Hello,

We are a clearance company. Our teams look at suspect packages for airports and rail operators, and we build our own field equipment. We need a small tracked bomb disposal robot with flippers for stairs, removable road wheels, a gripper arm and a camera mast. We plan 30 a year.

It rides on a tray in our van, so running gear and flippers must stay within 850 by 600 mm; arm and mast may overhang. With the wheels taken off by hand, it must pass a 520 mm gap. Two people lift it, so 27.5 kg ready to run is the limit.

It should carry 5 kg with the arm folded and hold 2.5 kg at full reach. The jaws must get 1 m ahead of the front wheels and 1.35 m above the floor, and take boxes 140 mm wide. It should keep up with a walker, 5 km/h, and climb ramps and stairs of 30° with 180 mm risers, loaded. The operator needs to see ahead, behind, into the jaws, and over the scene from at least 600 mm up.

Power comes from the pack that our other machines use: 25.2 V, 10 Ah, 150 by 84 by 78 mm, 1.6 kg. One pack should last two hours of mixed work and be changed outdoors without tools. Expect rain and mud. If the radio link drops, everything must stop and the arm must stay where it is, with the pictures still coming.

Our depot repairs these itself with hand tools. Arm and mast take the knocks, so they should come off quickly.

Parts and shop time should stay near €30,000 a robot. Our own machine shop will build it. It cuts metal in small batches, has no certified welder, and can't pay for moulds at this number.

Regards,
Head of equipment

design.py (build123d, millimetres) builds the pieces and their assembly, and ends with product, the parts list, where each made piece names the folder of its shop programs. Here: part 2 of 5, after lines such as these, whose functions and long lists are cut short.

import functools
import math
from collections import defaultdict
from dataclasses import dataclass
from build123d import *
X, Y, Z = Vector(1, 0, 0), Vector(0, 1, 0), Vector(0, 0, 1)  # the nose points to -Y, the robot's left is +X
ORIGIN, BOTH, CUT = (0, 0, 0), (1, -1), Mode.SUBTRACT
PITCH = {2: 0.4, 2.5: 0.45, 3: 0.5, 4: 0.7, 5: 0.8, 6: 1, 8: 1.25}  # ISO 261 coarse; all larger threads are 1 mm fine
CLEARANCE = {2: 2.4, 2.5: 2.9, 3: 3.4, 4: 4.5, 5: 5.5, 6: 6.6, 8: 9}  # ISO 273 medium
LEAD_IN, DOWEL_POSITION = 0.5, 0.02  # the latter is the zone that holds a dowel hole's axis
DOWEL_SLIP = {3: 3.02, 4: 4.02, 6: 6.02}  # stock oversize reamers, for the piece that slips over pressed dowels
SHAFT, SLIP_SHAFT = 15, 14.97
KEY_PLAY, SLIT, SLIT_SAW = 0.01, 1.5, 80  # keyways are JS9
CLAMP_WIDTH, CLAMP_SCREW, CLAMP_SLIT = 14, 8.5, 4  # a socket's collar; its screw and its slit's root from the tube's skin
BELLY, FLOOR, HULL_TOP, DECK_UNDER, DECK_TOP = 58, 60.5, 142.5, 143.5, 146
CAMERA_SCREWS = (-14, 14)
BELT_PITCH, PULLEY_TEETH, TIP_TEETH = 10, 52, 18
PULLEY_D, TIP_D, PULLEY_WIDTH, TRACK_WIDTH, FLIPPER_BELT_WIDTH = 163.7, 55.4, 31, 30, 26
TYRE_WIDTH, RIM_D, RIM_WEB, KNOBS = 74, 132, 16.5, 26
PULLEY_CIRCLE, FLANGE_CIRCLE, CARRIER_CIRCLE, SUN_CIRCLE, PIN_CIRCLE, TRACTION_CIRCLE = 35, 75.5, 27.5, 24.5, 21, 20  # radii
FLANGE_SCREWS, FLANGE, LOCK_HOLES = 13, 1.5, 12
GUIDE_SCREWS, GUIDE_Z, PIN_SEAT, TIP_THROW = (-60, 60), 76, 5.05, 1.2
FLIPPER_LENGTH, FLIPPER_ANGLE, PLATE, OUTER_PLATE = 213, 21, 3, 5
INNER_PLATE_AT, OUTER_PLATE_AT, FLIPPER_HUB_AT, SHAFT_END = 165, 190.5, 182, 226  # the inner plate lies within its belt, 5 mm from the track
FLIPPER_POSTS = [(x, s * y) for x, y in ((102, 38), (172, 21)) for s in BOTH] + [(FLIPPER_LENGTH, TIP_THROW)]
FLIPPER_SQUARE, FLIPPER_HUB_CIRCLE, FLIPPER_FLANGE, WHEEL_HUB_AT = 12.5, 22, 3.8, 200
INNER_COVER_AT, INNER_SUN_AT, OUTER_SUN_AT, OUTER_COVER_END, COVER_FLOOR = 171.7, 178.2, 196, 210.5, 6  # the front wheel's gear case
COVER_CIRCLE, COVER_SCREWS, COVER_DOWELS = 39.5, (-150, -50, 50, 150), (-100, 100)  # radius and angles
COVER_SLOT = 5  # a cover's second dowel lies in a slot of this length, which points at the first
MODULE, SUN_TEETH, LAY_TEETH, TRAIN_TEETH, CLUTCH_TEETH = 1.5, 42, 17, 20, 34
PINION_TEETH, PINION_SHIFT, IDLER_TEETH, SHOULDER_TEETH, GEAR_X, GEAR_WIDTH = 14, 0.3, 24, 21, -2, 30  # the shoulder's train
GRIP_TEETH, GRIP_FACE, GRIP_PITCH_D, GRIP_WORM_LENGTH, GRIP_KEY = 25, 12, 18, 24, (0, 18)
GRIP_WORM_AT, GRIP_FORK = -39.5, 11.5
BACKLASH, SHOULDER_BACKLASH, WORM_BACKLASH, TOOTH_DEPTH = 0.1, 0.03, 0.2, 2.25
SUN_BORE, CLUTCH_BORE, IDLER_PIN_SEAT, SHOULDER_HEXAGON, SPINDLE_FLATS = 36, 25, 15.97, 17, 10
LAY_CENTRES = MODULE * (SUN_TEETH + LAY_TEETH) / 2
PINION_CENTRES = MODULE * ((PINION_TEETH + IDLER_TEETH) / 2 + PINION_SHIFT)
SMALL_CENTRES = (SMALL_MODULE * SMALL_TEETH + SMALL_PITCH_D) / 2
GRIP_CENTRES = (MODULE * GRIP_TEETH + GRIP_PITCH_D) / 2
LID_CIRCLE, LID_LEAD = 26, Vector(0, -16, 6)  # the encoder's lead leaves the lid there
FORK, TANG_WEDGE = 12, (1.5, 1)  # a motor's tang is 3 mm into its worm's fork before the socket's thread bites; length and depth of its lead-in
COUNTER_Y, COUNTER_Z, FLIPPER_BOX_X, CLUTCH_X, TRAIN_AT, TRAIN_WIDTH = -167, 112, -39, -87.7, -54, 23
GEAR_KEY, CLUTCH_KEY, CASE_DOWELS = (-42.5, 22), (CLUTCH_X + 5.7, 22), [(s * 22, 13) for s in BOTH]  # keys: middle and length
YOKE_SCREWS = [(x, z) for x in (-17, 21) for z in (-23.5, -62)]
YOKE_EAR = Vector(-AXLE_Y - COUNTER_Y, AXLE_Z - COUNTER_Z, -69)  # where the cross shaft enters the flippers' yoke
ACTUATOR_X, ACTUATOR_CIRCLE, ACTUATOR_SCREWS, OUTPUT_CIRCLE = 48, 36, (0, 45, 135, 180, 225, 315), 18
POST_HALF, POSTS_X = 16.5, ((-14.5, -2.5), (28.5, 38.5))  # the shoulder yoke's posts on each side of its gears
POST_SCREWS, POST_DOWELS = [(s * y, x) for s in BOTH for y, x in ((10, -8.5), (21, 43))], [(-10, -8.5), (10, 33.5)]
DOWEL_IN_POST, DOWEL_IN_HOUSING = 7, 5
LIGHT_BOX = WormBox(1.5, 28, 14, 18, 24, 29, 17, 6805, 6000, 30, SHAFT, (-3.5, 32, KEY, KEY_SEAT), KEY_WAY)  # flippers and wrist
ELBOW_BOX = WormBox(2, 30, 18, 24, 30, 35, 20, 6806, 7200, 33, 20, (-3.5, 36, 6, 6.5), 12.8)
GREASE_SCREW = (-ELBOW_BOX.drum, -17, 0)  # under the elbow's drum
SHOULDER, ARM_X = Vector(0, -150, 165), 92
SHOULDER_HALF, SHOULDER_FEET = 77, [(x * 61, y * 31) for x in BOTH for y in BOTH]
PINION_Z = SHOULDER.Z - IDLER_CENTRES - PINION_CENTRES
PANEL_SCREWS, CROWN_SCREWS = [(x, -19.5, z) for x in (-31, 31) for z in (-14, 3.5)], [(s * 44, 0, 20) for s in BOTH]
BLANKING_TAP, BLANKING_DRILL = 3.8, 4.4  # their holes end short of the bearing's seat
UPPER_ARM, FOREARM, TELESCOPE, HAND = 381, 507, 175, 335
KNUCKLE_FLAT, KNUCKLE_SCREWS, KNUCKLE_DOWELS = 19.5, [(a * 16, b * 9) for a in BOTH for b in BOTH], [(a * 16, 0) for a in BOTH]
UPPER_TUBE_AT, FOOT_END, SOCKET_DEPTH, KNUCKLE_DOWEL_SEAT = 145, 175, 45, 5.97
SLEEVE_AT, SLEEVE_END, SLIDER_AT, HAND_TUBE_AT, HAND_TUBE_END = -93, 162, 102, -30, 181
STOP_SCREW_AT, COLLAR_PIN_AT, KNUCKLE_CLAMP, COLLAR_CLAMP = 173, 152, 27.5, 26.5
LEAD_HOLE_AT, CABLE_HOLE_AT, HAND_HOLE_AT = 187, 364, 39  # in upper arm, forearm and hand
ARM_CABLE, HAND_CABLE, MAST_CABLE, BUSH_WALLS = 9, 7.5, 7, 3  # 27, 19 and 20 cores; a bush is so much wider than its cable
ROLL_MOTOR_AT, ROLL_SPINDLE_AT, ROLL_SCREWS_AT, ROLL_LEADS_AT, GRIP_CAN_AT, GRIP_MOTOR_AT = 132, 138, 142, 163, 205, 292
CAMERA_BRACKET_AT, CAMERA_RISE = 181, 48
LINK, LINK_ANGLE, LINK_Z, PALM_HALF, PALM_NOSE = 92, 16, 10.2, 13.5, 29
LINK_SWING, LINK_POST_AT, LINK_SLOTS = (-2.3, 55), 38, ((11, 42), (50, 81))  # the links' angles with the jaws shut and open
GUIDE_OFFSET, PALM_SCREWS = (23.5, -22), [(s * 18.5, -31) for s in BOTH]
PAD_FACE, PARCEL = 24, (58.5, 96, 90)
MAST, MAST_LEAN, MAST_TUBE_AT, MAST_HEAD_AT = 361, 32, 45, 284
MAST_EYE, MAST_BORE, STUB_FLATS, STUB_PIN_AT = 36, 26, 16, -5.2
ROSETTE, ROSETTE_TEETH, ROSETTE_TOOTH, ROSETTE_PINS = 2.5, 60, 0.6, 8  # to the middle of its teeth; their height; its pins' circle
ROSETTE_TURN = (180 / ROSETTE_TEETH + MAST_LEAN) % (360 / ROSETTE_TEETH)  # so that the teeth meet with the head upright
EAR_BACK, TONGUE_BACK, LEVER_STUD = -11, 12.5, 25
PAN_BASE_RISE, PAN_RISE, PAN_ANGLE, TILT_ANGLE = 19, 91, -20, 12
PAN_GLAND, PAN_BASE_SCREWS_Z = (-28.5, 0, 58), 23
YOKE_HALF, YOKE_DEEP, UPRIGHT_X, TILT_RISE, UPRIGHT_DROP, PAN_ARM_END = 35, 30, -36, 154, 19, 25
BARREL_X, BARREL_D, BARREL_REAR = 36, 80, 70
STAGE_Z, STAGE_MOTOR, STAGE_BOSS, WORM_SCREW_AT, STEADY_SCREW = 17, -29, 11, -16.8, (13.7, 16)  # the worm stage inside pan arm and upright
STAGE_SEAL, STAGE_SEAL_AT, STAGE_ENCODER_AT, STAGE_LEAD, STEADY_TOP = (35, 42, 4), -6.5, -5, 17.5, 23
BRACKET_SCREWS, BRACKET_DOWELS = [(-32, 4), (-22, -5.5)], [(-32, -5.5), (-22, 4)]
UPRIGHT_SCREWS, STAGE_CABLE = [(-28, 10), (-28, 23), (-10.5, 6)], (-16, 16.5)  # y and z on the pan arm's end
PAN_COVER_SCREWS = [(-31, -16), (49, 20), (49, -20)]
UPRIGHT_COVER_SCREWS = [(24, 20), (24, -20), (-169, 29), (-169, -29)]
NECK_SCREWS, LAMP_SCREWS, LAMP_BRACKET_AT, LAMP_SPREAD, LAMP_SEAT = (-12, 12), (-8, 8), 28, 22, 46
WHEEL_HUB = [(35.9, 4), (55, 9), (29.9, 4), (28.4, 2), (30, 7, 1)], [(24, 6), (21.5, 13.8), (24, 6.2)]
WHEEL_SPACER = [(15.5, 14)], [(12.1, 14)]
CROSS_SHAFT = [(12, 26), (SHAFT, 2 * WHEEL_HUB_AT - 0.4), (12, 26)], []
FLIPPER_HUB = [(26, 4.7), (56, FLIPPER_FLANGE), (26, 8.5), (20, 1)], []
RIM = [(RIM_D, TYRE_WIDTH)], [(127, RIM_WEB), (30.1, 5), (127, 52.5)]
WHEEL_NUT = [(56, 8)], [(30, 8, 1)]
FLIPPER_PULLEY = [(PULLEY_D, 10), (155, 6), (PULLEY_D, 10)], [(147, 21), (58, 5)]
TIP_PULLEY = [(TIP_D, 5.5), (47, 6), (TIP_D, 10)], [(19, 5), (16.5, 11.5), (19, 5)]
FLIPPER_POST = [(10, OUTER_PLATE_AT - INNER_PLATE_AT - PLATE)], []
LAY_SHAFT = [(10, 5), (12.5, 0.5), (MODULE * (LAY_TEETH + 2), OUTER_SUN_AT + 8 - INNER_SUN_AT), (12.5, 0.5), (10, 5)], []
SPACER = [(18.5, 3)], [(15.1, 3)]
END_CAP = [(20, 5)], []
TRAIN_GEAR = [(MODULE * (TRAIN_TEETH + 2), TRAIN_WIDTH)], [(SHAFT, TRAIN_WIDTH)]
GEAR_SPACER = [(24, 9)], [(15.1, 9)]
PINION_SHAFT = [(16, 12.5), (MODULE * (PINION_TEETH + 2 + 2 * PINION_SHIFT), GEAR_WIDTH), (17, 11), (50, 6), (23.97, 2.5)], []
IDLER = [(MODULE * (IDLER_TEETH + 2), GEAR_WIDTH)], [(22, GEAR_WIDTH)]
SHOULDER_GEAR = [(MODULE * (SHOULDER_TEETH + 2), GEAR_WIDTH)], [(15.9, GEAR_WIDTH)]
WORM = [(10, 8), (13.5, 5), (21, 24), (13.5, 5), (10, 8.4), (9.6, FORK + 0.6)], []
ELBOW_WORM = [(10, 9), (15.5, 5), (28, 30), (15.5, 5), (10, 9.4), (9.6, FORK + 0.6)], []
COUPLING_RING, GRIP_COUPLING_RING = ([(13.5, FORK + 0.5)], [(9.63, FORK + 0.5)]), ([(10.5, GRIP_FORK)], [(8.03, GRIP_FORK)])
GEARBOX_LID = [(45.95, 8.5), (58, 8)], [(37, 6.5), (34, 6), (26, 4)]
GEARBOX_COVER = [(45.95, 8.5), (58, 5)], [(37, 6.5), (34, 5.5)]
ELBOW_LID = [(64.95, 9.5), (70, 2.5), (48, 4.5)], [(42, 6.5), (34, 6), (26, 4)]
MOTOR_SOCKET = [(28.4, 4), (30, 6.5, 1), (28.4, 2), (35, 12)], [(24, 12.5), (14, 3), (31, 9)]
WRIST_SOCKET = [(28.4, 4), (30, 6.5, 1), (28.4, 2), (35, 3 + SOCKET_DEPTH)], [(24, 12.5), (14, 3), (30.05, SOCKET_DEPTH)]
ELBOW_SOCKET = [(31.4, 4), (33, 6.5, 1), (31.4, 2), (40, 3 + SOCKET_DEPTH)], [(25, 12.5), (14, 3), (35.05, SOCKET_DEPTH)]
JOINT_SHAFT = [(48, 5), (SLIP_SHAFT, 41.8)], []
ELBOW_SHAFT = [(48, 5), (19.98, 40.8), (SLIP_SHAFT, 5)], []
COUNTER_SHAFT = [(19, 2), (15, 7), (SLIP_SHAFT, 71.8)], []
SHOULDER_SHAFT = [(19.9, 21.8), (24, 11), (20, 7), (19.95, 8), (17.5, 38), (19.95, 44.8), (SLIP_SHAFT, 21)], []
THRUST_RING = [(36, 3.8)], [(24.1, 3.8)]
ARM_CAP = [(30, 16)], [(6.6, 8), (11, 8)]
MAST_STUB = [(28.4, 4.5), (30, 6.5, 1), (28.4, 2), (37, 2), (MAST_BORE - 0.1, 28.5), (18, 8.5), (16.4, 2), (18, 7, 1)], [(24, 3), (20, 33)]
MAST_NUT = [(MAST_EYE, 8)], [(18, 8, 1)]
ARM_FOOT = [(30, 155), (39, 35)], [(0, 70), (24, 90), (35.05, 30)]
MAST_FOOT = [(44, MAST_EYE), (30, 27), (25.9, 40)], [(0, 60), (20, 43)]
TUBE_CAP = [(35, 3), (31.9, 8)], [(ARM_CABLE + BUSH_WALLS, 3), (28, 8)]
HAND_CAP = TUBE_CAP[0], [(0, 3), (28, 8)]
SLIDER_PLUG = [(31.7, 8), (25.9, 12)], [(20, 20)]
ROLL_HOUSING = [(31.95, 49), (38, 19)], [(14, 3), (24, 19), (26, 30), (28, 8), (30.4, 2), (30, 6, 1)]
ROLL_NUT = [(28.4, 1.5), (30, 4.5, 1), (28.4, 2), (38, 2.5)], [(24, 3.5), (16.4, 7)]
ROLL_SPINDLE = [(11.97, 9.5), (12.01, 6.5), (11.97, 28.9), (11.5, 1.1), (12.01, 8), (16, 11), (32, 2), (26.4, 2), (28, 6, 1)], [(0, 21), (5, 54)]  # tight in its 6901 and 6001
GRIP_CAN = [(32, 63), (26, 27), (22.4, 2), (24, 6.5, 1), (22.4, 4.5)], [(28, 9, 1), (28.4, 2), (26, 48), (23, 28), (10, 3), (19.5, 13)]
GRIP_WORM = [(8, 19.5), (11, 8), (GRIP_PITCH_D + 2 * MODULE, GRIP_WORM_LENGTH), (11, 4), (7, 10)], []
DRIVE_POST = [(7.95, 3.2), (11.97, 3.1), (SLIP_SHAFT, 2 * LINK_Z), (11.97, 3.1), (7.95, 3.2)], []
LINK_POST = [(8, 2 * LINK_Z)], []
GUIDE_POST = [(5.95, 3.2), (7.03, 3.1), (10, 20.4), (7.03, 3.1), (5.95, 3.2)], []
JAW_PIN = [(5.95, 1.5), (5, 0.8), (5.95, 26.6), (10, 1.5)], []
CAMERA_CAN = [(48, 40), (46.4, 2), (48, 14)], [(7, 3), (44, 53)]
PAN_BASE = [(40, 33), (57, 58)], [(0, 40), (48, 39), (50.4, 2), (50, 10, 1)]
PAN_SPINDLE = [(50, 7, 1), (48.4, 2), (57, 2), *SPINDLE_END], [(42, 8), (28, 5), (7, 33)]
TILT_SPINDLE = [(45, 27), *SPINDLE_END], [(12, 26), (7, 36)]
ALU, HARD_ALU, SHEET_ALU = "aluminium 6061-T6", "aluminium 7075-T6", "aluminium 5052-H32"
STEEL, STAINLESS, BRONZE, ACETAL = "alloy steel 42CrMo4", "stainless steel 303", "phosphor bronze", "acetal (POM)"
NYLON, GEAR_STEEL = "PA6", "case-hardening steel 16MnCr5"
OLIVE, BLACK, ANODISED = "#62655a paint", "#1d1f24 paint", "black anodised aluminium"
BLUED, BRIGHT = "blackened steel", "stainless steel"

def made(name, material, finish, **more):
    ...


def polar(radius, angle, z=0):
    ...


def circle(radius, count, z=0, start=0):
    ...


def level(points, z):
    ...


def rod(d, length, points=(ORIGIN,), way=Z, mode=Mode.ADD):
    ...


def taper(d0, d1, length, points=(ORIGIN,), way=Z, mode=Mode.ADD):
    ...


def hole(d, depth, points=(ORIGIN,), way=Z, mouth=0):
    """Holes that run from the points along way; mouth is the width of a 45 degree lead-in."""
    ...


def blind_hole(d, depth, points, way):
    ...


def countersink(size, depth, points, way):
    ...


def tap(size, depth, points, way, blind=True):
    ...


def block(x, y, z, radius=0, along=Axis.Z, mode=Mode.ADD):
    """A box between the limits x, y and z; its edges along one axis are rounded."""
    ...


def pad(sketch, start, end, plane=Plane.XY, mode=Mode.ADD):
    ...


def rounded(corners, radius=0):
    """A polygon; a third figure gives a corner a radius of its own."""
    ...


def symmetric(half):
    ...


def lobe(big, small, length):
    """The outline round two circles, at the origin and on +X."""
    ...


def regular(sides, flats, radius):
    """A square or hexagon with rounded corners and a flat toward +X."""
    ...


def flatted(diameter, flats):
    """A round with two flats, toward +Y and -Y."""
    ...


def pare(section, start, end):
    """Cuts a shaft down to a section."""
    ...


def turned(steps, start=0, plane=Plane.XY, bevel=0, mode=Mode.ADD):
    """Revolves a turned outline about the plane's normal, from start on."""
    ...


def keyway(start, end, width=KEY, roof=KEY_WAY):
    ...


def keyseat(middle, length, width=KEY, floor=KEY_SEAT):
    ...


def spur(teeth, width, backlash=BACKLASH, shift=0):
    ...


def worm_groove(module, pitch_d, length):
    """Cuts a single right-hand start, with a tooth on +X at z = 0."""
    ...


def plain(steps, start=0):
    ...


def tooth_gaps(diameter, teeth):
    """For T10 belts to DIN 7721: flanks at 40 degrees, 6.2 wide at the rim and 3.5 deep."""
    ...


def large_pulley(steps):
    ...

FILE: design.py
@made("Flipper pulley", ACETAL, "black plastic")
def make_flipper_pulley():
    with BuildPart() as pulley:
        large_pulley(FLIPPER_PULLEY)
    return pulley.part


@made("Pulley flange", SHEET_ALU, BLACK)
def make_pulley_flange():
    with BuildPart() as flange:
        rod(164, FLANGE)
        hole(143, FLANGE)
        hole(CLEARANCE[3], FLANGE, circle(FLANGE_CIRCLE, FLANGE_SCREWS))
    return flange.part


@made("Tip pulley", ACETAL, "black plastic")
def make_tip_pulley():
    with BuildPart() as pulley:
        turned(TIP_PULLEY)
        tooth_gaps(TIP_D, TIP_TEETH)
    return pulley.part


@made("Track guide", ACETAL, "black plastic")
def make_track_guide():
    """A shoe on the track's lower run."""
    with BuildPart() as guide:
        pad(rounded(symmetric([(95, -56, 20), (108, -46, 3), (72, 10, 8)])), 0, 30)
        block((-120, 120), (-50, 20), (8, 30), mode=CUT)
        for side in BOTH:
            pad(rounded([(side * x, y) for x, y in ((6, -38), (76, -38), (44, 0), (6, 0))], 7), 0, 8, mode=CUT)
        hole(CLEARANCE[5], 8, [X * x for x in GUIDE_SCREWS])
    return guide.part


@made("Rim", NYLON, "black plastic")
def make_rim():
    with BuildPart() as rim:
        turned(RIM)
        hole(5.2, 5, circle(PIN_CIRCLE, LOCK_HOLES, RIM_WEB))  # two take the drive pins, any other the nut's plunger
    return rim.part


@made("Wheel hub", HARD_ALU, ANODISED)
def make_wheel_hub():
    with BuildPart() as hub:
        turned(WHEEL_HUB)
        tap(3, 9, circle(SUN_CIRCLE, 3, 13), -Z, False)
        hole(PIN_SEAT, 9, circle(PIN_CIRCLE, 2, 13, 90), -Z)
    return hub.part


@made("Wheel spacer", STAINLESS, BRIGHT)
def make_wheel_spacer():  # takes the end screw's pull from inner ring to inner ring, and is longer than the hub's land
    return plain(WHEEL_SPACER)


@made("Wheel nut", ALU, ANODISED)
def make_wheel_nut():
    """Turned by hand with its plunger pulled; let go, the plunger locks it to the rim."""
    with BuildPart() as nut:
        turned(WHEEL_NUT)
        hole(16, 8, circle(29, 6)[1:])  # finger grips
        tap(8, 8, [(PIN_CIRCLE, 0, 8)], -Z, False)
    return nut.part


@made("Cross shaft", STEEL, BLUED)
def make_cross_shaft():
    end = SHAFT_END - 0.2
    with BuildPart() as shaft:
        turned(CROSS_SHAFT, -end)
        keyseat(*CLUTCH_KEY)
        for side in BOTH:
            pare(regular(4, FLIPPER_SQUARE - 0.02, 0), side * FLIPPER_HUB_AT, side * WHEEL_HUB_AT)
            tap(6, 10, [Z * side * end], -Z * side)
    return shaft.part


def flipper_hub_holes(z):
    """Six screws, and two dowels."""
    places = circle(FLIPPER_HUB_CIRCLE, 8, z)
    return places[1:4] + places[5:], places[::4]


def on_cover(angles, z=0):
    return [polar(COVER_CIRCLE, angle, z) for angle in angles]


@made("Flipper hub", HARD_ALU, ANODISED)
def make_flipper_hub():
    screws, dowels = flipper_hub_holes(OUTER_PLATE_AT - FLIPPER_FLANGE - FLIPPER_HUB_AT)
    with BuildPart() as hub:
        turned(FLIPPER_HUB)
        pad(regular(4, FLIPPER_SQUARE, 2), 0, WHEEL_HUB_AT - FLIPPER_HUB_AT, mode=CUT)
        countersink(4, FLIPPER_FLANGE, screws, Z)
        hole(5, FLIPPER_FLANGE, dowels)
    return hub.part


def gear_cover(depth):
    """Half of the greased case round a front wheel's gears, with seats for a lip seal and a lay shaft bearing."""
    with BuildSketch() as plan:
        add(lobe(36, 17, LAY_CENTRES))
        ears = on_cover(COVER_SCREWS + COVER_DOWELS)
        with Locations(*[Pos(p) * Rot(0, 0, angle + 180) for p, angle in zip(ears, COVER_SCREWS + COVER_DOWELS)]):
            Circle(4.5)
        fillet([v for v in plan.vertices() if any((Vector(v) - p).length < 4.6 for p in ears)], 5.5)
    pad(plan.sketch, 0, depth)
    pad(lobe(34, 15, LAY_CENTRES), COVER_FLOOR, depth, mode=CUT)
    hole(63, COVER_FLOOR)
    hole(19, 5, [(LAY_CENTRES, 0, COVER_FLOOR)], -Z, LEAD_IN)
    hole(15, 5.2, [(LAY_CENTRES, 0, COVER_FLOOR)], -Z)
    first, second = on_cover(COVER_DOWELS)
    hole(4, 6, [first + Z * depth], -Z)
    with BuildSketch() as slot:
        with Locations(second):
            SlotOverall(COVER_SLOT, 4, rotation=90)
    pad(slot.sketch, depth - 6, depth, mode=CUT)


@made("Inner gear cover", ALU, ANODISED)
def make_inner_gear_cover():
    depth = OUTER_PLATE_AT - INNER_COVER_AT
    with BuildPart() as cover:
        gear_cover(depth)
        tap(3, 8, on_cover(COVER_SCREWS, depth), -Z)
    return cover.part


@made("Outer gear cover", ALU, ANODISED)
def make_outer_gear_cover():
    depth = OUTER_COVER_END - OUTER_PLATE_AT - OUTER_PLATE
    with BuildPart() as cover:
        gear_cover(depth)
        countersink(3, depth, on_cover(COVER_SCREWS), Z)
    return cover.part


def flipper_side(root, tip, thickness):
    pad(lobe(root, tip, FLIPPER_LENGTH), 0, thickness)
    pad(rounded([(112, -32), (163, -18), (163, 18), (112, 32)], 8), 0, thickness, mode=CUT)
    hole(8, thickness, [X * FLIPPER_LENGTH + p for p in circle(15, 6)])


@made("Outer flipper plate", HARD_ALU, BLACK)
def make_outer_flipper_plate():
    """From the hub to the first posts it alone bears the belt's pull and side loads."""
    with BuildPart() as plate:
        flipper_side(PULLEY_D / 2 - 3, TIP_D / 2 - 3, OUTER_PLATE)
        pad(lobe(45, 90, FLIPPER_LENGTH), 0, OUTER_PLATE, mode=Mode.INTERSECT)  # narrows to the gear case behind the wheel
        hole(26.2, OUTER_PLATE)
        hole(30, OUTER_PLATE, [X * LAY_CENTRES])
        hole(24, OUTER_PLATE, [(78, side * 24, 0) for side in BOTH])
        screws, dowels = flipper_hub_holes(OUTER_PLATE)
        countersink(4, OUTER_PLATE, level(FLIPPER_POSTS, OUTER_PLATE), -Z)
        tap(4, OUTER_PLATE, screws, -Z, False)
        hole(5, OUTER_PLATE, dowels, -Z)
        hole(CLEARANCE[3], OUTER_PLATE, on_cover(COVER_SCREWS))
        hole(4, OUTER_PLATE, on_cover(COVER_DOWELS))
    return plate.part


@made("Inner flipper plate", ALU, BLACK)
def make_inner_flipper_plate():
    """Its edges stand back from the belt that runs round it."""
    with BuildPart() as plate:
        flipper_side(PULLEY_D / 2 - 18, TIP_D / 2 - 4.5, PLATE)
        hole(184, PLATE)
        countersink(4, PLATE, level(FLIPPER_POSTS, 0), Z)
    return plate.part


def tapped_post(throw):
    with BuildPart() as post:
        turned(FLIPPER_POST)
        tap(4, 9, [Y * throw], Z)
        tap(4, 9, [(0, throw, FLIPPER_POST[0][0][1])], -Z)
    return post.part


@made("Flipper post", HARD_ALU, "aluminium")
def make_flipper_post():
    return tapped_post(0)


@made("Tip axle", STAINLESS, BRIGHT)
def make_tip_axle():
    """Without its screws it slides back to take the belt. It is an eccentric: the locked outer screw turns it to tension the belt, and the inner one clamps it."""
    return tapped_post(TIP_THROW)


# Gears and gearboxes

@made("Sun gear", HARD_ALU, ANODISED)
def make_sun_gear():
    with BuildPart() as gear:
        spur(SUN_TEETH, 8)
        hole(SUN_BORE, 8)
        countersink(3, 8, circle(SUN_CIRCLE, 3, 8), -Z)
    return gear.part


@made("Lay shaft", STEEL, BLUED)
def make_lay_shaft():
    """One long pinion, in mesh with both sun gears."""
    width = LAY_SHAFT[0][2][1]
    with BuildPart() as shaft:
        spur(LAY_TEETH, width)
        rod(SHAFT, width + 11, [-Z * 5.5])
        turned(LAY_SHAFT, -5.5, mode=Mode.INTERSECT)
    return shaft.part


@made("Train gear", STEEL, BLUED)
def make_train_gear():
    with BuildPart() as gear:
        spur(TRAIN_TEETH, TRAIN_WIDTH)
        turned(TRAIN_GEAR, mode=Mode.INTERSECT)
        keyway(0, TRAIN_WIDTH)
    return gear.part


@made("Gear spacer", HARD_ALU, "aluminium")
def make_gear_spacer():
    """Between train gear and worm wheel; the wheel's key passes through it."""
    with BuildPart() as spacer:
        turned(GEAR_SPACER)
        keyway(0, GEAR_SPACER[0][0][1])
    return spacer.part


@made("Clutch gear", STEEL, BLUED)
def make_clutch_gear():
    with BuildPart() as gear:
        spur(CLUTCH_TEETH, 12)
        hole(CLUTCH_BORE, 12)
    return gear.part


@made("Pinion shaft", GEAR_STEEL, "steel")
def make_pinion_shaft():
    with BuildPart() as shaft:
        spur(PINION_TEETH, GEAR_WIDTH, SHOULDER_BACKLASH, PINION_SHIFT)
        rod(60, 20, [-Z * 20, Z * GEAR_WIDTH])
        turned(PINION_SHAFT, -12.5, mode=Mode.INTERSECT)
        countersink(5, 6, circle(OUTPUT_CIRCLE, 8, GEAR_WIDTH + 11), Z)
    return shaft.part


@made("Idler", GEAR_STEEL, "steel")
def make_idler():
    with BuildPart() as gear:
        spur(IDLER_TEETH, GEAR_WIDTH, SHOULDER_BACKLASH)
        turned(IDLER, mode=Mode.INTERSECT)
    return gear.part


@made("Shoulder gear", GEAR_STEEL, "steel")
def make_shoulder_gear():
    with BuildPart() as gear:
        spur(SHOULDER_TEETH, GEAR_WIDTH, SHOULDER_BACKLASH)
        turned(SHOULDER_GEAR, mode=Mode.INTERSECT)
        pad(regular(6, SHOULDER_HEXAGON, 1), 0, GEAR_WIDTH, mode=CUT)
    return gear.part


@made("Spacer", STAINLESS, BRIGHT)
def make_spacer():
    return plain(SPACER)


@made("End cap", STAINLESS, BRIGHT)
def make_end_cap():
    with BuildPart() as cap:
        turned(END_CAP)
        countersink(6, 5, [Z * 5], -Z)
    return cap.part


def joint_worm(box, steps):
    with BuildPart() as worm:
        turned(steps, -box.thrust_face, bevel=TOOTH_DEPTH * box.module)
        worm_groove(box.module, box.pitch_d, box.worm_length)
        block((-6, 6), (-2, 2), (box.thrust_face + 1, box.thrust_face + 1 + FORK), mode=CUT)
    return worm.part


@made("Worm", STEEL, "steel")
def make_worm():
    return joint_worm(LIGHT_BOX, WORM)


@made("Elbow worm", STEEL, "steel")
def make_elbow_worm():
    return joint_worm(ELBOW_BOX, ELBOW_WORM)


@made("Coupling ring", STEEL, "steel")
def make_coupling_ring():  # keeps the worm's fork from spreading
    return plain(COUPLING_RING)


def worm_case(box, hand):
    """The output runs along Z and leaves at -Z; the worm lies along X under it, with its motor on the side of hand."""
    worm_end, inward, floor = [(hand * box.end, -box.centres, 0)], -X * hand, box.face / 2 + 1
    rod(2 * box.drum, 2 * box.half, [-Z * box.half])
    block((-box.drum, box.drum), (-box.centres, 0), (-box.half, box.half))
    rod(2 * box.half, box.drum + box.end, worm_end, inward)
    rod(box.hub_seat + 6.9, box.hub_end + 6, way=-Z)
    hole(box.room, box.half + floor, [Z * box.half], -Z, LEAD_IN * (box is LIGHT_BOX))
    hole(box.hub_seat, 7, [-Z * floor], -Z, LEAD_IN)
    hole(box.hub + 7, 6, [-Z * (box.hub_end + 6)], Z, LEAD_IN)
    hole(box.worm_seat, box.end + box.thrust_face, worm_end, inward)
    hole(box.worm_seat - 5, box.end + box.thrust_face + 1, worm_end, inward)
    hole(box.socket_thread - 1, 13.5, worm_end, inward)
    tap(box.socket_thread, 10.5, worm_end, inward, False)


@made("Worm housing", HARD_ALU, BLACK)
def make_worm_housing():
    with BuildPart() as case:
        worm_case(LIGHT_BOX, 1)
        tap(3, 10, circle(LID_CIRCLE, 3, LIGHT_BOX.half, 90), -Z)
        tap(3, 8, circle(LID_CIRCLE, 3, -LIGHT_BOX.half, 90), Z)
        hole(DOWEL_SLIP[4], 7, level(CASE_DOWELS, -LIGHT_BOX.half))
    return case.part


def round_elbow(radius):
    """Where the three radial screws of the elbow's lid cross a radius, and their ways outward."""
    return [(way * radius + Z * 15, way) for way in (X, Y, -X)]


@made("Elbow housing", HARD_ALU, BLACK)
def make_elbow_housing():
    with BuildPart() as case:
        worm_case(ELBOW_BOX, -1)
        for at, way in round_elbow(ELBOW_BOX.drum):
            countersink(3, 4, [at], -way)
        tap(4, 9, [GREASE_SCREW], X, False)
    return case.part


@made("Gearbox lid", HARD_ALU, BLACK)
def make_gearbox_lid():
    with BuildPart() as lid:
        turned(GEARBOX_LID, -6.5)
        hole(CLEARANCE[3], 10, circle(LID_CIRCLE, 3, 0, 90))
        hole(4, 4, [LID_LEAD])
        taper(4, 0, 1.2, [LID_LEAD], -Z, CUT)
    return lid.part


@made("Gearbox cover", HARD_ALU, BLACK)
def make_gearbox_cover():
    with BuildPart() as cover:
        turned(GEARBOX_COVER, -6.5)
        hole(CLEARANCE[3], 7, circle(LID_CIRCLE, 3, 0, 90))
    return cover.part


@made("Elbow lid", HARD_ALU, BLACK)
def make_elbow_lid():
    with BuildPart() as lid:
        turned(ELBOW_LID, -6.5)
        hole(4, 4, [LID_LEAD])
        taper(4, 0, 1.2, [LID_LEAD], -Z, CUT)
        for at, way in round_elbow(ELBOW_LID[0][0][0] / 2):
            tap(3, 7, [at - Z * ELBOW_BOX.hub_end], -way)
    return lid.part


def socket(steps, motor, tube_d=0):
    """Screws into a gearbox and carries its motor; at elbow and wrist it is clamped on a tube."""
    floor = steps[1][0][1]
    with BuildPart() as cup:
        turned(steps)
        hole(CLEARANCE[2.5], 3, motor_screws(motor, floor))
        if tube_d:
            clamp_mouth(tube_d, Plane.XY.offset(floor + 3 + SOCKET_DEPTH))
    return cup.part


@made("Motor socket", HARD_ALU, BLACK)
def make_motor_socket():
    return socket(MOTOR_SOCKET, "Flipper")


@made("Elbow socket", HARD_ALU, BLACK)
def make_elbow_socket():
    return socket(ELBOW_SOCKET, "Joint", 35)


@made("Wrist socket", HARD_ALU, BLACK)
def make_wrist_socket():
    return socket(WRIST_SOCKET, "Wrist", 30)


def flanged_shaft(box, steps):
    with BuildPart() as shaft:
        turned(steps, -box.output_face)
        keyseat(*box.key)
        tap(6, 10, [Z * (box.hub_end + 4.8)], -Z)
        countersink(4, 5, level(KNUCKLE_SCREWS, 5 - box.output_face), -Z)
        hole(DOWEL_SLIP[6], 5, level(KNUCKLE_DOWELS, -box.output_face))  # the dowels carry the torque
    return shaft.part


@made("Joint shaft", STEEL, BLUED)
def make_joint_shaft():
    return flanged_shaft(LIGHT_BOX, JOINT_SHAFT)


@made("Elbow shaft", STEEL, BLUED)
def make_elbow_shaft():
    return flanged_shaft(ELBOW_BOX, ELBOW_SHAFT)


@made("Counter shaft", STEEL, BLUED)
def make_counter_shaft():
    with BuildPart() as shaft:
        turned(COUNTER_SHAFT, -66)
        keyseat(*GEAR_KEY)
        keyseat(*LIGHT_BOX.key)
        tap(6, 10, [Z * 14.8], -Z)
    return shaft.part


@made("Gear yoke", ALU, "aluminium")
def make_gear_yoke():
    """Stands between floor and deck, holds the flippers' gearbox, counter shaft and cross shaft, and takes two of the shoulder's screws."""
    floor, roof, drum, face = FLOOR - COUNTER_Z, DECK_UNDER - COUNTER_Z, LIGHT_BOX.drum, -LIGHT_BOX.half
    with BuildPart() as yoke:
        pad(rounded([(-drum, floor), (drum, floor), (drum, -8, 10), (54, 17), (54, roof), (-drum, roof)]), -30, face)
        pad(rounded([(-drum, floor), (drum, floor), (drum, -8, 10), (13, 19, 10), (-22, 19, 12), (-58, 2, 14), (-58, -34, 14), (-drum, -34, 9)]), YOKE_EAR.Z, -55)
        block((-drum, drum), (floor, floor + 7), (-55, -30))
        hole(44, 4.5, [Z * face], -Z, LEAD_IN)
        hole(27, 13, [Z * face], -Z)
        hole(28, 12.5, [Z * YOKE_EAR.Z], Z, LEAD_IN)  # this bearing floats; the worm wheel's locate the shaft
        hole(25, 14, [Z * YOKE_EAR.Z])
        hole(34, 4, [YOKE_EAR], Z, LEAD_IN)
        hole(17, 10, [YOKE_EAR + Z * 4], Z, LEAD_IN)
        hole(CLEARANCE[3], 13, circle(LID_CIRCLE, 3, -30, 90))
        hole(6.5, 43, circle(LID_CIRCLE, 3, YOKE_EAR.Z, 90))
        block((-11, 15), (floor + 7, -25), (YOKE_EAR.Z, face), 8.5, mode=CUT)
        hole(4, 7, level(CASE_DOWELS, face), -Z)
        tap(5, 9, [(SHOULDER.Y + y - COUNTER_Y, roof, x - FLIPPER_BOX_X) for x, y in SHOULDER_FEET if x < 0], -Y)
        tap(5, 11, [(x, floor, z) for x, z in YOKE_SCREWS], Y)
    return yoke.part


def round_actuator(z):
    return [polar(ACTUATOR_CIRCLE, angle, z) for angle in ACTUATOR_SCREWS]


@made("Shoulder yoke", ALU, "aluminium")
def make_shoulder_yoke():
    """About the pinion's axis. Holds actuator, pinion and idler; its posts reach through the deck and are dowelled to the shoulder housing."""
    floor, roof, top = (z - PINION_Z for z in (FLOOR, DECK_UNDER, DECK_TOP))
    (first, near), (far, wall) = POSTS_X
    with BuildPart() as yoke:
        pad(rounded(symmetric([(26, floor), (41, -12, 10), (41, 10, 10), (36.5, roof)])), wall, 66)
        hole(81, 20, [Z * ACTUATOR_X])
        block((-45, 45), (floor, 22), (ACTUATOR_X, 66), mode=CUT)
        block((-25, 25), (0, roof), (ACTUATOR_X, 66), mode=CUT)
        hole(64, 10, [Z * wall])
        block((-POST_HALF, POST_HALF), (floor, top), (first, wall))
        block((-POST_HALF, POST_HALF), (floor + 8, top), (near, far), mode=CUT)
        hole(26, wall - far, [Z * wall], -Z)
        hole(22, near - first, [Z * first], Z, LEAD_IN)
        hole(IDLER_PIN_SEAT, wall - first, [(0, PINION_CENTRES, first)], Z, LEAD_IN)
        hole(CLEARANCE[4], 10, round_actuator(wall))
        hole(6, DOWEL_IN_POST + 1, [(x, top, z) for x, z in POST_DOWELS], -Y)
        tap(5, 9, [(y, roof, x) for x, y in SHOULDER_FEET if x > 0], -Y)
        tap(5, 11, [(x, floor, z) for x, z in POST_SCREWS], Y)
    return yoke.part


# Shoulder and arm

@made("Shoulder housing", HARD_ALU, OLIVE)
def make_shoulder_housing():
    base = DECK_TOP - SHOULDER.Z
    with BuildPart() as housing:
        pad(rounded(symmetric([(21, base), (21, 20, 11)])), -66, 66, Plane.YZ)
        rod(37, 2 * SHOULDER_HALF, [-X * SHOULDER_HALF], X)
        for side in BOTH:
            pad(rounded(symmetric([(37, base), (37, base + 6), (26, base + 6), (21, 9)])), side * 56, side * 66, Plane.YZ)
        block((-53, 53), (-22, -19.5), (base - 10, 7), 8, Axis.Y, CUT)  # the sunk front panel
        for places, way in ((PANEL_SCREWS, Y), (CROWN_SCREWS, -Z)):
            tap(3, BLANKING_TAP, places, way, False)
            hole(3 - PITCH[3], BLANKING_DRILL, places, way)
        gear_room = POSTS_X[0][1], POSTS_X[1][0]
        block(gear_room, (-17.8, 17.8), (base, 13), 4.1, mode=CUT)
        hole(8.3, 13 - base, [(x + inward * 3.45, s * 14.35, base) for x, inward in zip(gear_room, BOTH) for s in BOTH])  # frees the gear's corners
        block(gear_room, (-14, 14), (base, 17.8), 4.1, mode=CUT)
        block((-55, -15), (-12, 17), (base, 13), 6.5, mode=CUT)
        hole(DOWEL_SLIP[6], DOWEL_IN_HOUSING + 0.5, [(x, y, base) for y, x in POST_DOWELS])
        hole(22, 2 * SHOULDER_HALF, [-X * SHOULDER_HALF], X)
        hole(27, 25, [-X * SHOULDER_HALF], X)
        hole(30, 19, [-X * SHOULDER_HALF], X)
        hole(32, 14, [-X * SHOULDER_HALF], X, LEAD_IN)
        hole(28, 46, [X * SHOULDER_HALF], -X)
        hole(29, 13.5, [X * SHOULDER_HALF], -X)
        tap(30, 10.5, [X * SHOULDER_HALF], -X, False)
        hole(5, 5, [(SHOULDER_HALF + STUB_PIN_AT, 18.5, 0)], -Y)  # reamed with the mast's stub screwed home
        hole(CLEARANCE[5], 6, level(SHOULDER_FEET, base))
    return housing.part


@made("Shoulder shaft", STEEL, BLUED)
def make_shoulder_shaft():
    with BuildPart() as shaft:
        turned(SHOULDER_SHAFT, -102.8)
        for ends in ((-ARM_X - 11, 11 - ARM_X), (GEAR_X, GEAR_X + GEAR_WIDTH)):  # tight in the arm's foot and in the gear
            pare(regular(6, SHOULDER_HEXAGON + 0.02, 1.2), *ends)
        tap(6, 14, [-Z * 102.8], Z)
        tap(6, 10, [Z * 48.8], -Z)
    return shaft.part


@made("Thrust ring", ACETAL, "#d8d8d0 plastic")
def make_thrust_ring():
    return plain(THRUST_RING)


@made("Arm cap", ALU, BLACK)
def make_arm_cap():
    return plain(ARM_CAP)


def foot(steps, eye):
    """A round shank along X that tapers to a flat eye about Z, whose outline is given."""
    start, end = round(eye.bounding_box().min.X), eye.bounding_box().max.X
    turned(steps, start, Plane.YZ)
    for side in BOTH:
        pad(rounded([(-25, side * 11), (22, side * 11, 10), (42, side * 15.2), (42, side * 25), (-25, side * 25)]), -25, 25, Plane.XZ, CUT)
    with BuildSketch() as corners:
        with Locations((end, 0)):
            Rectangle(50, 50, align=(Align.MAX, Align.CENTER))
        add(eye, mode=CUT)
    pad(corners.sketch, -12, 12, mode=CUT)


def eye_outline(diameter, neck):
    with BuildSketch() as sketch:
        Circle(diameter / 2)
        Rectangle(20, neck, align=(Align.MIN, Align.CENTER))
        if diameter > neck:
            fillet([v for v in sketch.vertices() if 0 < v.X < diameter / 2], 8)
    return sketch.sketch


@made("Arm foot", HARD_ALU, "#1e2533 paint")
def make_arm_foot():
    with BuildPart() as piece:
        foot(ARM_FOOT, eye_outline(30.2, 30.2))
        pad(regular(6, SHOULDER_HEXAGON, 1), -11, 11, mode=CUT)
        clamp_mouth(35, Plane(X * FOOT_END, x_dir=-Z, z_dir=X))
    return piece.part


def tube(diameter, wall, length):
    rod(diameter, length)
    hole(diameter - 2 * wall, length)


@made("Upper arm tube", ALU, BLACK)
def make_upper_arm_tube():
    with BuildPart() as piece:
        tube(35, 1.5, UPPER_ARM - ELBOW_BOX.motor_face - UPPER_TUBE_AT)
        hole(8, 20, [Z * (LEAD_HOLE_AT - UPPER_TUBE_AT)], X)  # the elbow motor's lead
    return piece.part


def lug(radius, width, reach, start, end, angle=0, plane=Plane.XY):
    """A round body with a clamping lug toward +Y, turned by angle."""
    with BuildSketch() as face:
        Circle(radius)
        Rectangle(width, reach, align=(Align.CENTER, Align.MIN))
        fillet(face.vertices().group_by(Axis.Y)[-2], 4.2)
        fillet(face.vertices().group_by(Axis.Y)[-1], 2)
    pad(face.sketch.rotate(Axis.Z, angle), start, end, plane)

def clamp_mouth(tube_d, mouth):
    """Ends a tube's socket, in the plane mouth, with a slit collar for an M5 screw."""
    skin, spot = tube_d / 2, mouth.from_local_coords
    lug(skin + 3.5, 16, skin + CLAMP_SCREW + 5, -CLAMP_WIDTH, 0, plane=mouth)
    hole(tube_d + 0.05, CLAMP_WIDTH, [mouth.origin], -mouth.z_dir, LEAD_IN)
    pad(rounded(symmetric([(SLIT / 2, skin - CLAMP_SLIT), (SLIT / 2, tube_d)])), -CLAMP_WIDTH, 0, mouth, CUT)
    hole(SLIT_SAW, SLIT, [spot((-SLIT / 2, skin - CLAMP_SLIT + SLIT_SAW / 2, -CLAMP_WIDTH))], mouth.x_dir)
    hole(CLEARANCE[5], 8, [spot((8, skin + CLAMP_SCREW, -CLAMP_WIDTH / 2))], -mouth.x_dir)
    tap(5, 8, [spot((-8, skin + CLAMP_SCREW, -CLAMP_WIDTH / 2))], mouth.x_dir, False)


@made("Knuckle", HARD_ALU, BLACK)
def make_knuckle():
    """Clamps a tube along Z to the flange of a joint shaft."""
    with BuildPart() as knuckle:
        rod(42, 60, [-Z * 30])
        block((0, 21), (-21, 21), (-30, 30))
        lug(21, 16, 33, -12, 12)
        pad(rounded([(0, 20), (16, 20), (16, 21), (8, 21, 4.2), (8, 28), (0, 28)]), -12, 12)
        block((KNUCKLE_FLAT, 22), (-21, 21), (-30, 30), mode=CUT)
        hole(35.05, 60, [Z * 30], -Z, LEAD_IN)
        block((-SLIT / 2, SLIT / 2), (0, 33), (-30, 30), mode=CUT)
        hole(CLEARANCE[6], 8, [(-8, KNUCKLE_CLAMP, 0)], X)
        tap(6, 8, [(8, KNUCKLE_CLAMP, 0)], -X, False)
        tap(4, 6.2, [(KNUCKLE_FLAT, y, z) for y, z in KNUCKLE_SCREWS], -X)
        hole(KNUCKLE_DOWEL_SEAT, 6.2, [(KNUCKLE_FLAT, y, z) for y, z in KNUCKLE_DOWELS], -X)
    return knuckle.part


@made("Forearm sleeve", ALU, BLACK)
def make_forearm_sleeve():
    with BuildPart() as piece:
        tube(35, 1.5, SLEEVE_END - SLEEVE_AT)
        hole(4.1, 20, [Z * (COLLAR_PIN_AT - SLEEVE_AT)], -Y)
    return piece.part


@made("Forearm tube", ALU, BLACK)
def make_forearm_tube():
    first = STOP_SCREW_AT - SLIDER_AT
    with BuildPart() as piece:
        tube(30, 2, FOREARM - LIGHT_BOX.motor_face - SLIDER_AT)
        block((-2.1, 2.1), (-16, -13.8), (first - 2.1, first + TELESCOPE + 2.1), 2.05, Axis.Y, CUT)  # the stop screw's blind groove
        hole(HAND_CABLE + BUSH_WALLS, 20, [Z * (CABLE_HOLE_AT - SLIDER_AT)], Y)
    return piece.part


@made("Collar", HARD_ALU, BLACK)
def make_collar():
    """Its rear half is clamped and pinned to the sleeve; its front half, freed by a cross slit, grips the sliding tube."""
    with BuildPart() as collar:
        lug(21.5, 18, 31.5, -20, 20)
        hole(30.1, 40, [Z * 20], -Z, LEAD_IN)
        hole(35.05, 20, [-Z * 20], Z, LEAD_IN)
        block((-SLIT / 2, SLIT / 2), (0, 32), (-20, 20), mode=CUT)
        block((-22, 22), (3, 32), (0, SLIT), mode=CUT)
        hole(CLEARANCE[5], 9, [(-9, COLLAR_CLAMP, z) for z in (-11, 11)], X)
        tap(5, 9, [(9, COLLAR_CLAMP, z) for z in (-11, 11)], -X, False)
        tap(4, 8, [(0, -21.5, station - SLEEVE_END) for station in (STOP_SCREW_AT, COLLAR_PIN_AT)], Y, False)
    return collar.part


@made("Tube cap", ALU, BLACK)
def make_tube_cap():
    return plain(TUBE_CAP, -3)


@made("Hand cap", ALU, BLACK)
def make_hand_cap():
    return plain(HAND_CAP, -3)


@made("Slider plug", NYLON, "#d8d8d0 plastic")
def make_slider_plug():
    return plain(SLIDER_PLUG, -8)


# Hand and gripper

@made("Hand tube", ALU, BLACK)
def make_hand_tube():
    with BuildPart() as piece:
        tube(35, 1.5, HAND_TUBE_END - HAND_TUBE_AT)
        hole(HAND_CABLE + BUSH_WALLS, 20, [Z * (HAND_HOLE_AT - HAND_TUBE_AT)], Y)
        for way in (Y, -X, -Y):
            hole(CLEARANCE[3], 20, [Z * (ROLL_SCREWS_AT - HAND_TUBE_AT)], way)
    return piece.part


@made("Roll housing", HARD_ALU, BLACK)
def make_roll_housing():
    with BuildPart() as housing:
        turned(ROLL_HOUSING)
        hole(CLEARANCE[2.5], 3, motor_screws("Roll", 0, 45))
        leads = ROLL_LEADS_AT - ROLL_MOTOR_AT
        for floor, ends in ((14, (-3, 51)), (16, (44, 59)), (10, (leads - 6, leads + 6))):  # for the leads of camera socket, slip ring and encoder
            block((floor, 20), (-3, 3), ends, 2.6, Axis.X, CUT)
        for way in (Y, -X, -Y):
            tap(3, 4.5, [way * 16 + Z * (ROLL_SCREWS_AT - ROLL_MOTOR_AT)], -way, False)
    return housing.part


@made("Roll nut", HARD_ALU, BLACK)
def make_roll_nut():
    return plain(ROLL_NUT)


@made("Roll spindle", STEEL, BLUED)
def make_roll_spindle():
    with BuildPart() as spindle:
        turned(ROLL_SPINDLE)
        block((-7, 7), (-2, 2), (0, 9.5), mode=CUT)
        hole(3.5, 7, [Z * (ROLL_LEADS_AT - ROLL_SPINDLE_AT)], Y)  # behind the slip ring, for its rotor's leads
    return spindle.part


@made("Grip can", HARD_ALU, BLACK)
def make_grip_can():
    with BuildPart() as can:
        turned(GRIP_CAN)
        hole(CLEARANCE[2], 3, circle(7.5, 2, GRIP_MOTOR_AT - GRIP_CAN_AT))
    return can.part


@made("Grip worm", STEEL, "steel")
def make_grip_worm():
    with BuildPart() as worm:
        turned(GRIP_WORM, GRIP_WORM_AT, bevel=TOOTH_DEPTH * MODULE)
        worm_groove(MODULE, GRIP_PITCH_D, GRIP_WORM_LENGTH)
        block((-5, 5), (-2, 2), (GRIP_WORM_AT, GRIP_WORM_AT + GRIP_FORK), mode=CUT)
    return worm.part


@made("Grip coupling ring", STEEL, "steel")
def make_grip_coupling_ring():
    return plain(GRIP_COUPLING_RING)


@made("Palm", HARD_ALU, BLACK)
def make_palm():
    rear = [-Y * 40]
    with BuildPart() as palm:
        pad(rounded(symmetric([(24, -40, 3), (24, -22, 3), (12.5, -19, 3.5), (12.5, PALM_NOSE, 3)])), -PALM_HALF, PALM_HALF)
        block((-13, 13), (-16, 16), (-7.5, 7.5), 3.2, Axis.X, CUT)  # the wheels' window
        hole(9, 67, rear, Y)
        hole(15, 61, rear, Y)
        hole(21.5, 55, rear, Y)
        hole(22, 20, rear, Y)
        hole(23, 13.5, rear, Y)
        tap(24, 10.5, rear, Y, False)
        for side in BOTH:
            tap(4, 9, level(PALM_SCREWS, side * PALM_HALF), -Z * side)
    return palm.part


@made("Palm plate", ALU, BLACK)
def make_palm_plate():
    with BuildPart() as plate:
        pad(rounded(symmetric([(24, -40, 4), (58, -30, 6), (58, -15, 6), (38, -7, 12), (34, 11, 8), (14, PALM_NOSE, 5)])), 0, PLATE)
        hole(8, PLATE, [X * s * GRIP_CENTRES for s in BOTH])
        hole(6, PLATE, [(s * (GRIP_CENTRES + GUIDE_OFFSET[0]), GUIDE_OFFSET[1], 0) for s in BOTH])
        hole(CLEARANCE[4], PLATE, level(PALM_SCREWS, 0))
    return plate.part


@made("Drive post", STAINLESS, BRIGHT)
def make_drive_post():
    with BuildPart() as post:
        turned(DRIVE_POST, -PALM_HALF - PLATE)
        for side in BOTH:
            for end in BOTH:
                block((-7, 7), (side * 4, side * 7), (end * LINK_Z, end * 17), mode=CUT)
        keyseat(*GRIP_KEY)
    return post.part


@made("Guide post", STAINLESS, BRIGHT)
def make_guide_post():
    return plain(GUIDE_POST, -PALM_HALF - PLATE)


@made("Drive link", HARD_ALU, BLACK)
def make_drive_link():
    with BuildPart() as link:
        pad(lobe(8.8, 8, LINK), 0, PLATE)
        pad(flatted(12.1, 8.1), 0, PLATE, mode=CUT)
        hole(CLEARANCE[3], PLATE, [X * LINK_POST_AT])
        hole(6, PLATE, [X * LINK])
    return link.part


@made("Link post", ALU, BLACK)
def make_link_post():
    with BuildPart() as post:
        turned(LINK_POST, -LINK_Z)
        for side in BOTH:
            tap(3, 7, [Z * side * LINK_Z], -Z * side)
    return post.part


@made("Guide link", HARD_ALU, BLACK)
def make_guide_link():
    with BuildPart() as link:
        pad(lobe(7.5, 7.5, LINK), 0, PLATE)
        for slot in LINK_SLOTS:
            block(slot, (-3, 3), (0, PLATE), 2.9, mode=CUT)
        hole(7, PLATE)
        hole(6, PLATE, [X * LINK])
    return link.part


@made("Jaw", HARD_ALU, BLACK)
def make_jaw():
    pins = [(0, 0), GUIDE_OFFSET]
    with BuildPart() as jaw:
        pad(rounded([(-16, 7, 0), (-8, -6, 6), (24, -35, 8), (37, -21, 8), (-16, 44, 0)]), -4, 4)
        rod(13, 20, level(pins, -10))
        block((2 - PAD_FACE, -16), (7, 68), (-13, 13))
        hole(6, 20, level(pins, -10))
    return jaw.part


@made("Jaw pad", "rubber NBR", "black rubber")
def make_jaw_pad():
    with BuildPart() as lining:
        block((8, 68), (-13, 13), (0, 2), 1)
    return lining.part


@made("Jaw pin", STAINLESS, BRIGHT)
def make_jaw_pin():
    return plain(JAW_PIN, -15.6)


@made("Camera bracket", ALU, BLACK)
def make_camera_bracket():
    with BuildPart() as bracket:
        with BuildSketch() as face:
            Circle(23)
            with Locations((0, CAMERA_RISE)):
                Circle(20)
            Rectangle(20, CAMERA_RISE, align=(Align.CENTER, Align.MIN))
            Rectangle(29, 16, align=(Align.MIN, Align.CENTER))
            fillet([v for v in face.vertices() if abs(abs(v.X) - 10) < 0.1 or abs(abs(v.Y) - 8) < 0.1 and v.X < 28], 3.5)
        extrude(amount=14)
        hole(38.05, 14, mouth=LEAD_IN)
        hole(7, 14, [Y * CAMERA_RISE])
        hole(CLEARANCE[3], 14, [(x, CAMERA_RISE, 0) for x in CAMERA_SCREWS])
        hole(6.5, 11.5, [(x, CAMERA_RISE, 0) for x in CAMERA_SCREWS])
        tap(8, 6.5, [(29, 0, 7)], -X, False)
        hole(6.75, 12, [(29, 0, 7)], -X)
        tap(4, 5, [(0, -23, 7)], Y, False)
    return bracket.part


@made("Camera can", ALU, BLACK)
def make_camera_can():
    with BuildPart() as can:
        turned(CAMERA_CAN)
        hole(CLEARANCE[3], 3, [X * x for x in CAMERA_SCREWS])
    return can.part


# Mast and head

@made("Mast stub", HARD_ALU, "aluminium")
def make_mast_stub():
    with BuildPart() as stub:
        turned(MAST_STUB, -13)
        pare(flatted(28, STUB_FLATS), 27.5, 48)
        hole(5, 6, [(15.5, 0, STUB_PIN_AT)], -X)
    return stub.part


@made("Keyed washer", "stainless steel 304", BRIGHT)
def make_keyed_washer():  # keeps the mast's turning from the springs and the nut
    with BuildPart() as washer:
        rod(MAST_EYE, PLATE)
        pad(flatted(MAST_BORE + 0.1, STUB_FLATS + 0.1), 0, PLATE, mode=CUT)
    return washer.part


@made("Friction washer", "phenolic laminate", "#c9c6ba plastic")
def make_friction_washer():
    with BuildPart() as washer:
        rod(MAST_EYE, 2)
        hole(MAST_BORE + 0.1, 2)
    return washer.part


@made("Mast nut", HARD_ALU, BLACK)
def make_mast_nut():
    middle = Z * (MAST_NUT[0][0][1] / 2)
    with BuildPart() as nut:
        turned(MAST_NUT)
        tap(4, 9.5, [middle + Y * (MAST_EYE / 2)], -Y, False)
        for way in (X, -X, -Y):  # for a pin spanner
            blind_hole(4, 4, [middle + way * (MAST_EYE / 2)], -way)
    return nut.part


@made("Mast foot", HARD_ALU, "#1e2533 paint")
def make_mast_foot():
    with BuildPart() as piece:
        foot(MAST_FOOT, eye_outline(MAST_EYE + 0.2, 31))
        hole(MAST_BORE, 22, [Z * 11], -Z, LEAD_IN)
    return piece.part


@made("Mast tube", ALU, "#1e2533 paint")
def make_mast_tube():
    with BuildPart() as piece:
        tube(30, 2, MAST_HEAD_AT + 50 - MAST_TUBE_AT)
    return piece.part


@made("Mast head", HARD_ALU, BLACK)
def make_mast_head():
    pivot = MAST - MAST_HEAD_AT
    with BuildPart() as head:
        rod(36, 60)
        lug(18, 16, 31, 0, 36, -90)
        pad(rounded(symmetric([(14, 60), (14, pivot + 14, 13.9)])), EAR_BACK, -ROSETTE, Plane.YZ)
        hole(30.05, 50, mouth=LEAD_IN)
        block((14, 31), (-SLIT / 2, SLIT / 2), (0, 60), mode=CUT)
        hole(CLEARANCE[5], 8, [(24, -8, 16)], Y)
        tap(5, 8, [(24, 8, 16)], -Y, False)
        tap(8, -ROSETTE - EAR_BACK, [(-ROSETTE, 0, pivot)], -X, False)
        hole(3, -EAR_BACK, [(0, p.Y, pivot + p.X) for p in circle(ROSETTE_PINS, 3)], -X)
    return head.part


@made("Pan base", ALU, BLACK)
def make_pan_base():
    """A cup for the cable's twist, on a tongue that pivots about X at the origin."""
    with BuildPart() as base:
        turned(PAN_BASE, -14)
        block((-21, 21), (-21, 21), (-14, PAN_BASE_RISE), mode=CUT)
        pad(rounded(symmetric([(14, -13.5, 13.4), (14, PAN_BASE_RISE)])), ROSETTE, TONGUE_BACK, Plane.YZ)
        hole(8.1, TONGUE_BACK, way=X)
        hole(3, TONGUE_BACK, [(0, p.Y, p.X) for p in circle(ROSETTE_PINS, 3, 0, ROSETTE_TURN)], X)
        tap(12, 7, [PAN_GLAND], X, False)
        for way in (X, Y, -X, -Y):
            tap(3, 5, [way * 28.5 + Z * PAN_BASE_SCREWS_Z], -way)
    return base.part


def spindle_flats():
    pare(flatted(20, SPINDLE_FLATS - 0.02), 13, 23)


@made("Pan spindle", HARD_ALU, BLACK)
def make_pan_spindle():
    with BuildPart() as spindle:
        turned(PAN_SPINDLE, -23)
        spindle_flats()
    return spindle.part


@made("Tilt spindle", HARD_ALU, BLACK)
def make_tilt_spindle():
    with BuildPart() as spindle:
        turned(TILT_SPINDLE, -39)
        spindle_flats()
        hole(BARREL_D, 50, [(0, -25, UPRIGHT_X - BARREL_X)], Y)
        hole(CLEARANCE[4], 33, [(0, y, -6) for y in NECK_SCREWS], -Z)
        hole(8, 18, [(0, y, -6) for y in NECK_SCREWS], -Z)
    return spindle.part


def stage_floor(boss):
    """The seal's boss, the bearings' boss and the motor bracket's pad of a pan or tilt stage."""
    pad(rounded([(UPRIGHT_X, -14, 0), (14, -14, 13), (14, 13, 13), (-13, 13, 0), (-21, 8, 4.5), (UPRIGHT_X, 8, 0)]), 0, 12)
    rod(boss, STAGE_BOSS, way=-Z)
    for d, floor in ((STAGE_SEAL[1], STAGE_SEAL_AT), (STAGE_SEAL[0] + 2, STAGE_ENCODER_AT), (26, 0)):  # the encoder lies behind the lip seal
        hole(d, STAGE_BOSS + floor, [-Z * STAGE_BOSS])
    block((8, STAGE_LEAD + 2.6), (-2.6, 2.6), (-STAGE_BOSS, 0), 2.55, mode=CUT)  # its lead
    hole(4, 3, [X * STAGE_LEAD])
    hole(21, 5, mouth=LEAD_IN)
    hole(21, 5, [Z * 12], -Z, LEAD_IN)
    hole(18.5, 12)
    tap(3, 7, level(BRACKET_SCREWS, 12), -Z)
    hole(DOWEL_SLIP[3], 5, level(BRACKET_DOWELS, 12), -Z)
    tap(3, 6, [(*STEADY_SCREW, 3)], -Z)


def tongue(start, end):
    """The outline of pan arm and upright: square at start, round about end."""
    with BuildSketch() as sketch:
        with Locations((end, 0)):
            Circle(YOKE_HALF)
            Rectangle(end - start, 2 * YOKE_HALF, align=(Align.MAX, Align.CENTER))
    return sketch.sketch


@made("Pan arm", ALU, BLACK)
def make_pan_arm():
    with BuildPart() as arm:
        pad(tongue(UPRIGHT_X, PAN_ARM_END), 0, YOKE_DEEP)
        pad(rounded([(-40, -10, 0), (-26, -10, 2), (-26, -32.5), (30, -32.5), (54, 0), (30, 32.7), (-40, 32.7, 0)], 4.5), 3, YOKE_DEEP, mode=CUT)
        pad(rounded([(-28, -12), (-18, -12), (-18, -14), (-26, -14, 4.5), (-26, -22), (-28, -22)]), 3, 12)
        stage_floor(57)
        tap(4, 9, [(UPRIGHT_X, y, z) for y, z in UPRIGHT_SCREWS], X)
        hole(8, 11, [(UPRIGHT_X, *STAGE_CABLE)], X)
        tap(3, 7, level(PAN_COVER_SCREWS, YOKE_DEEP), -Z)
    return arm.part


@made("Pan cover", SHEET_ALU, BLACK)
def make_pan_cover():
    with BuildPart() as cover:
        pad(tongue(UPRIGHT_X + 0.2, PAN_ARM_END), 0, PLATE)
        countersink(3, PLATE, level(PAN_COVER_SCREWS, PLATE), -Z)
    return cover.part


def upright_room(low):
    return rounded([(low + 8, -32.7), (6, -32.7), (18.5, -27), (26, 0), (18.5, 27), (6, 32.7), (low + 8, 32.7)], 4.5)


@made("Upright", ALU, BLACK)
def make_upright():
    """About the tilt axis Z, with +X upward."""
    low = -TILT_RISE - UPRIGHT_DROP
    with BuildPart() as upright:
        pad(tongue(low, 0), 0, YOKE_DEEP)
        pad(upright_room(low), 3, YOKE_DEEP, mode=CUT)
        stage_floor(48)
        hole(22.4, 3, [(STAGE_Z - TILT_RISE, SMALL_CENTRES, 0)])  # passes the pan motor
        hole(8, 3, [(STAGE_CABLE[1] - TILT_RISE, STAGE_CABLE[0], 0)])
        hole(CLEARANCE[4], 3, [(z - TILT_RISE, y, 0) for y, z in UPRIGHT_SCREWS])
        tap(3, 8, level(UPRIGHT_COVER_SCREWS, YOKE_DEEP), -Z)
    return upright.part
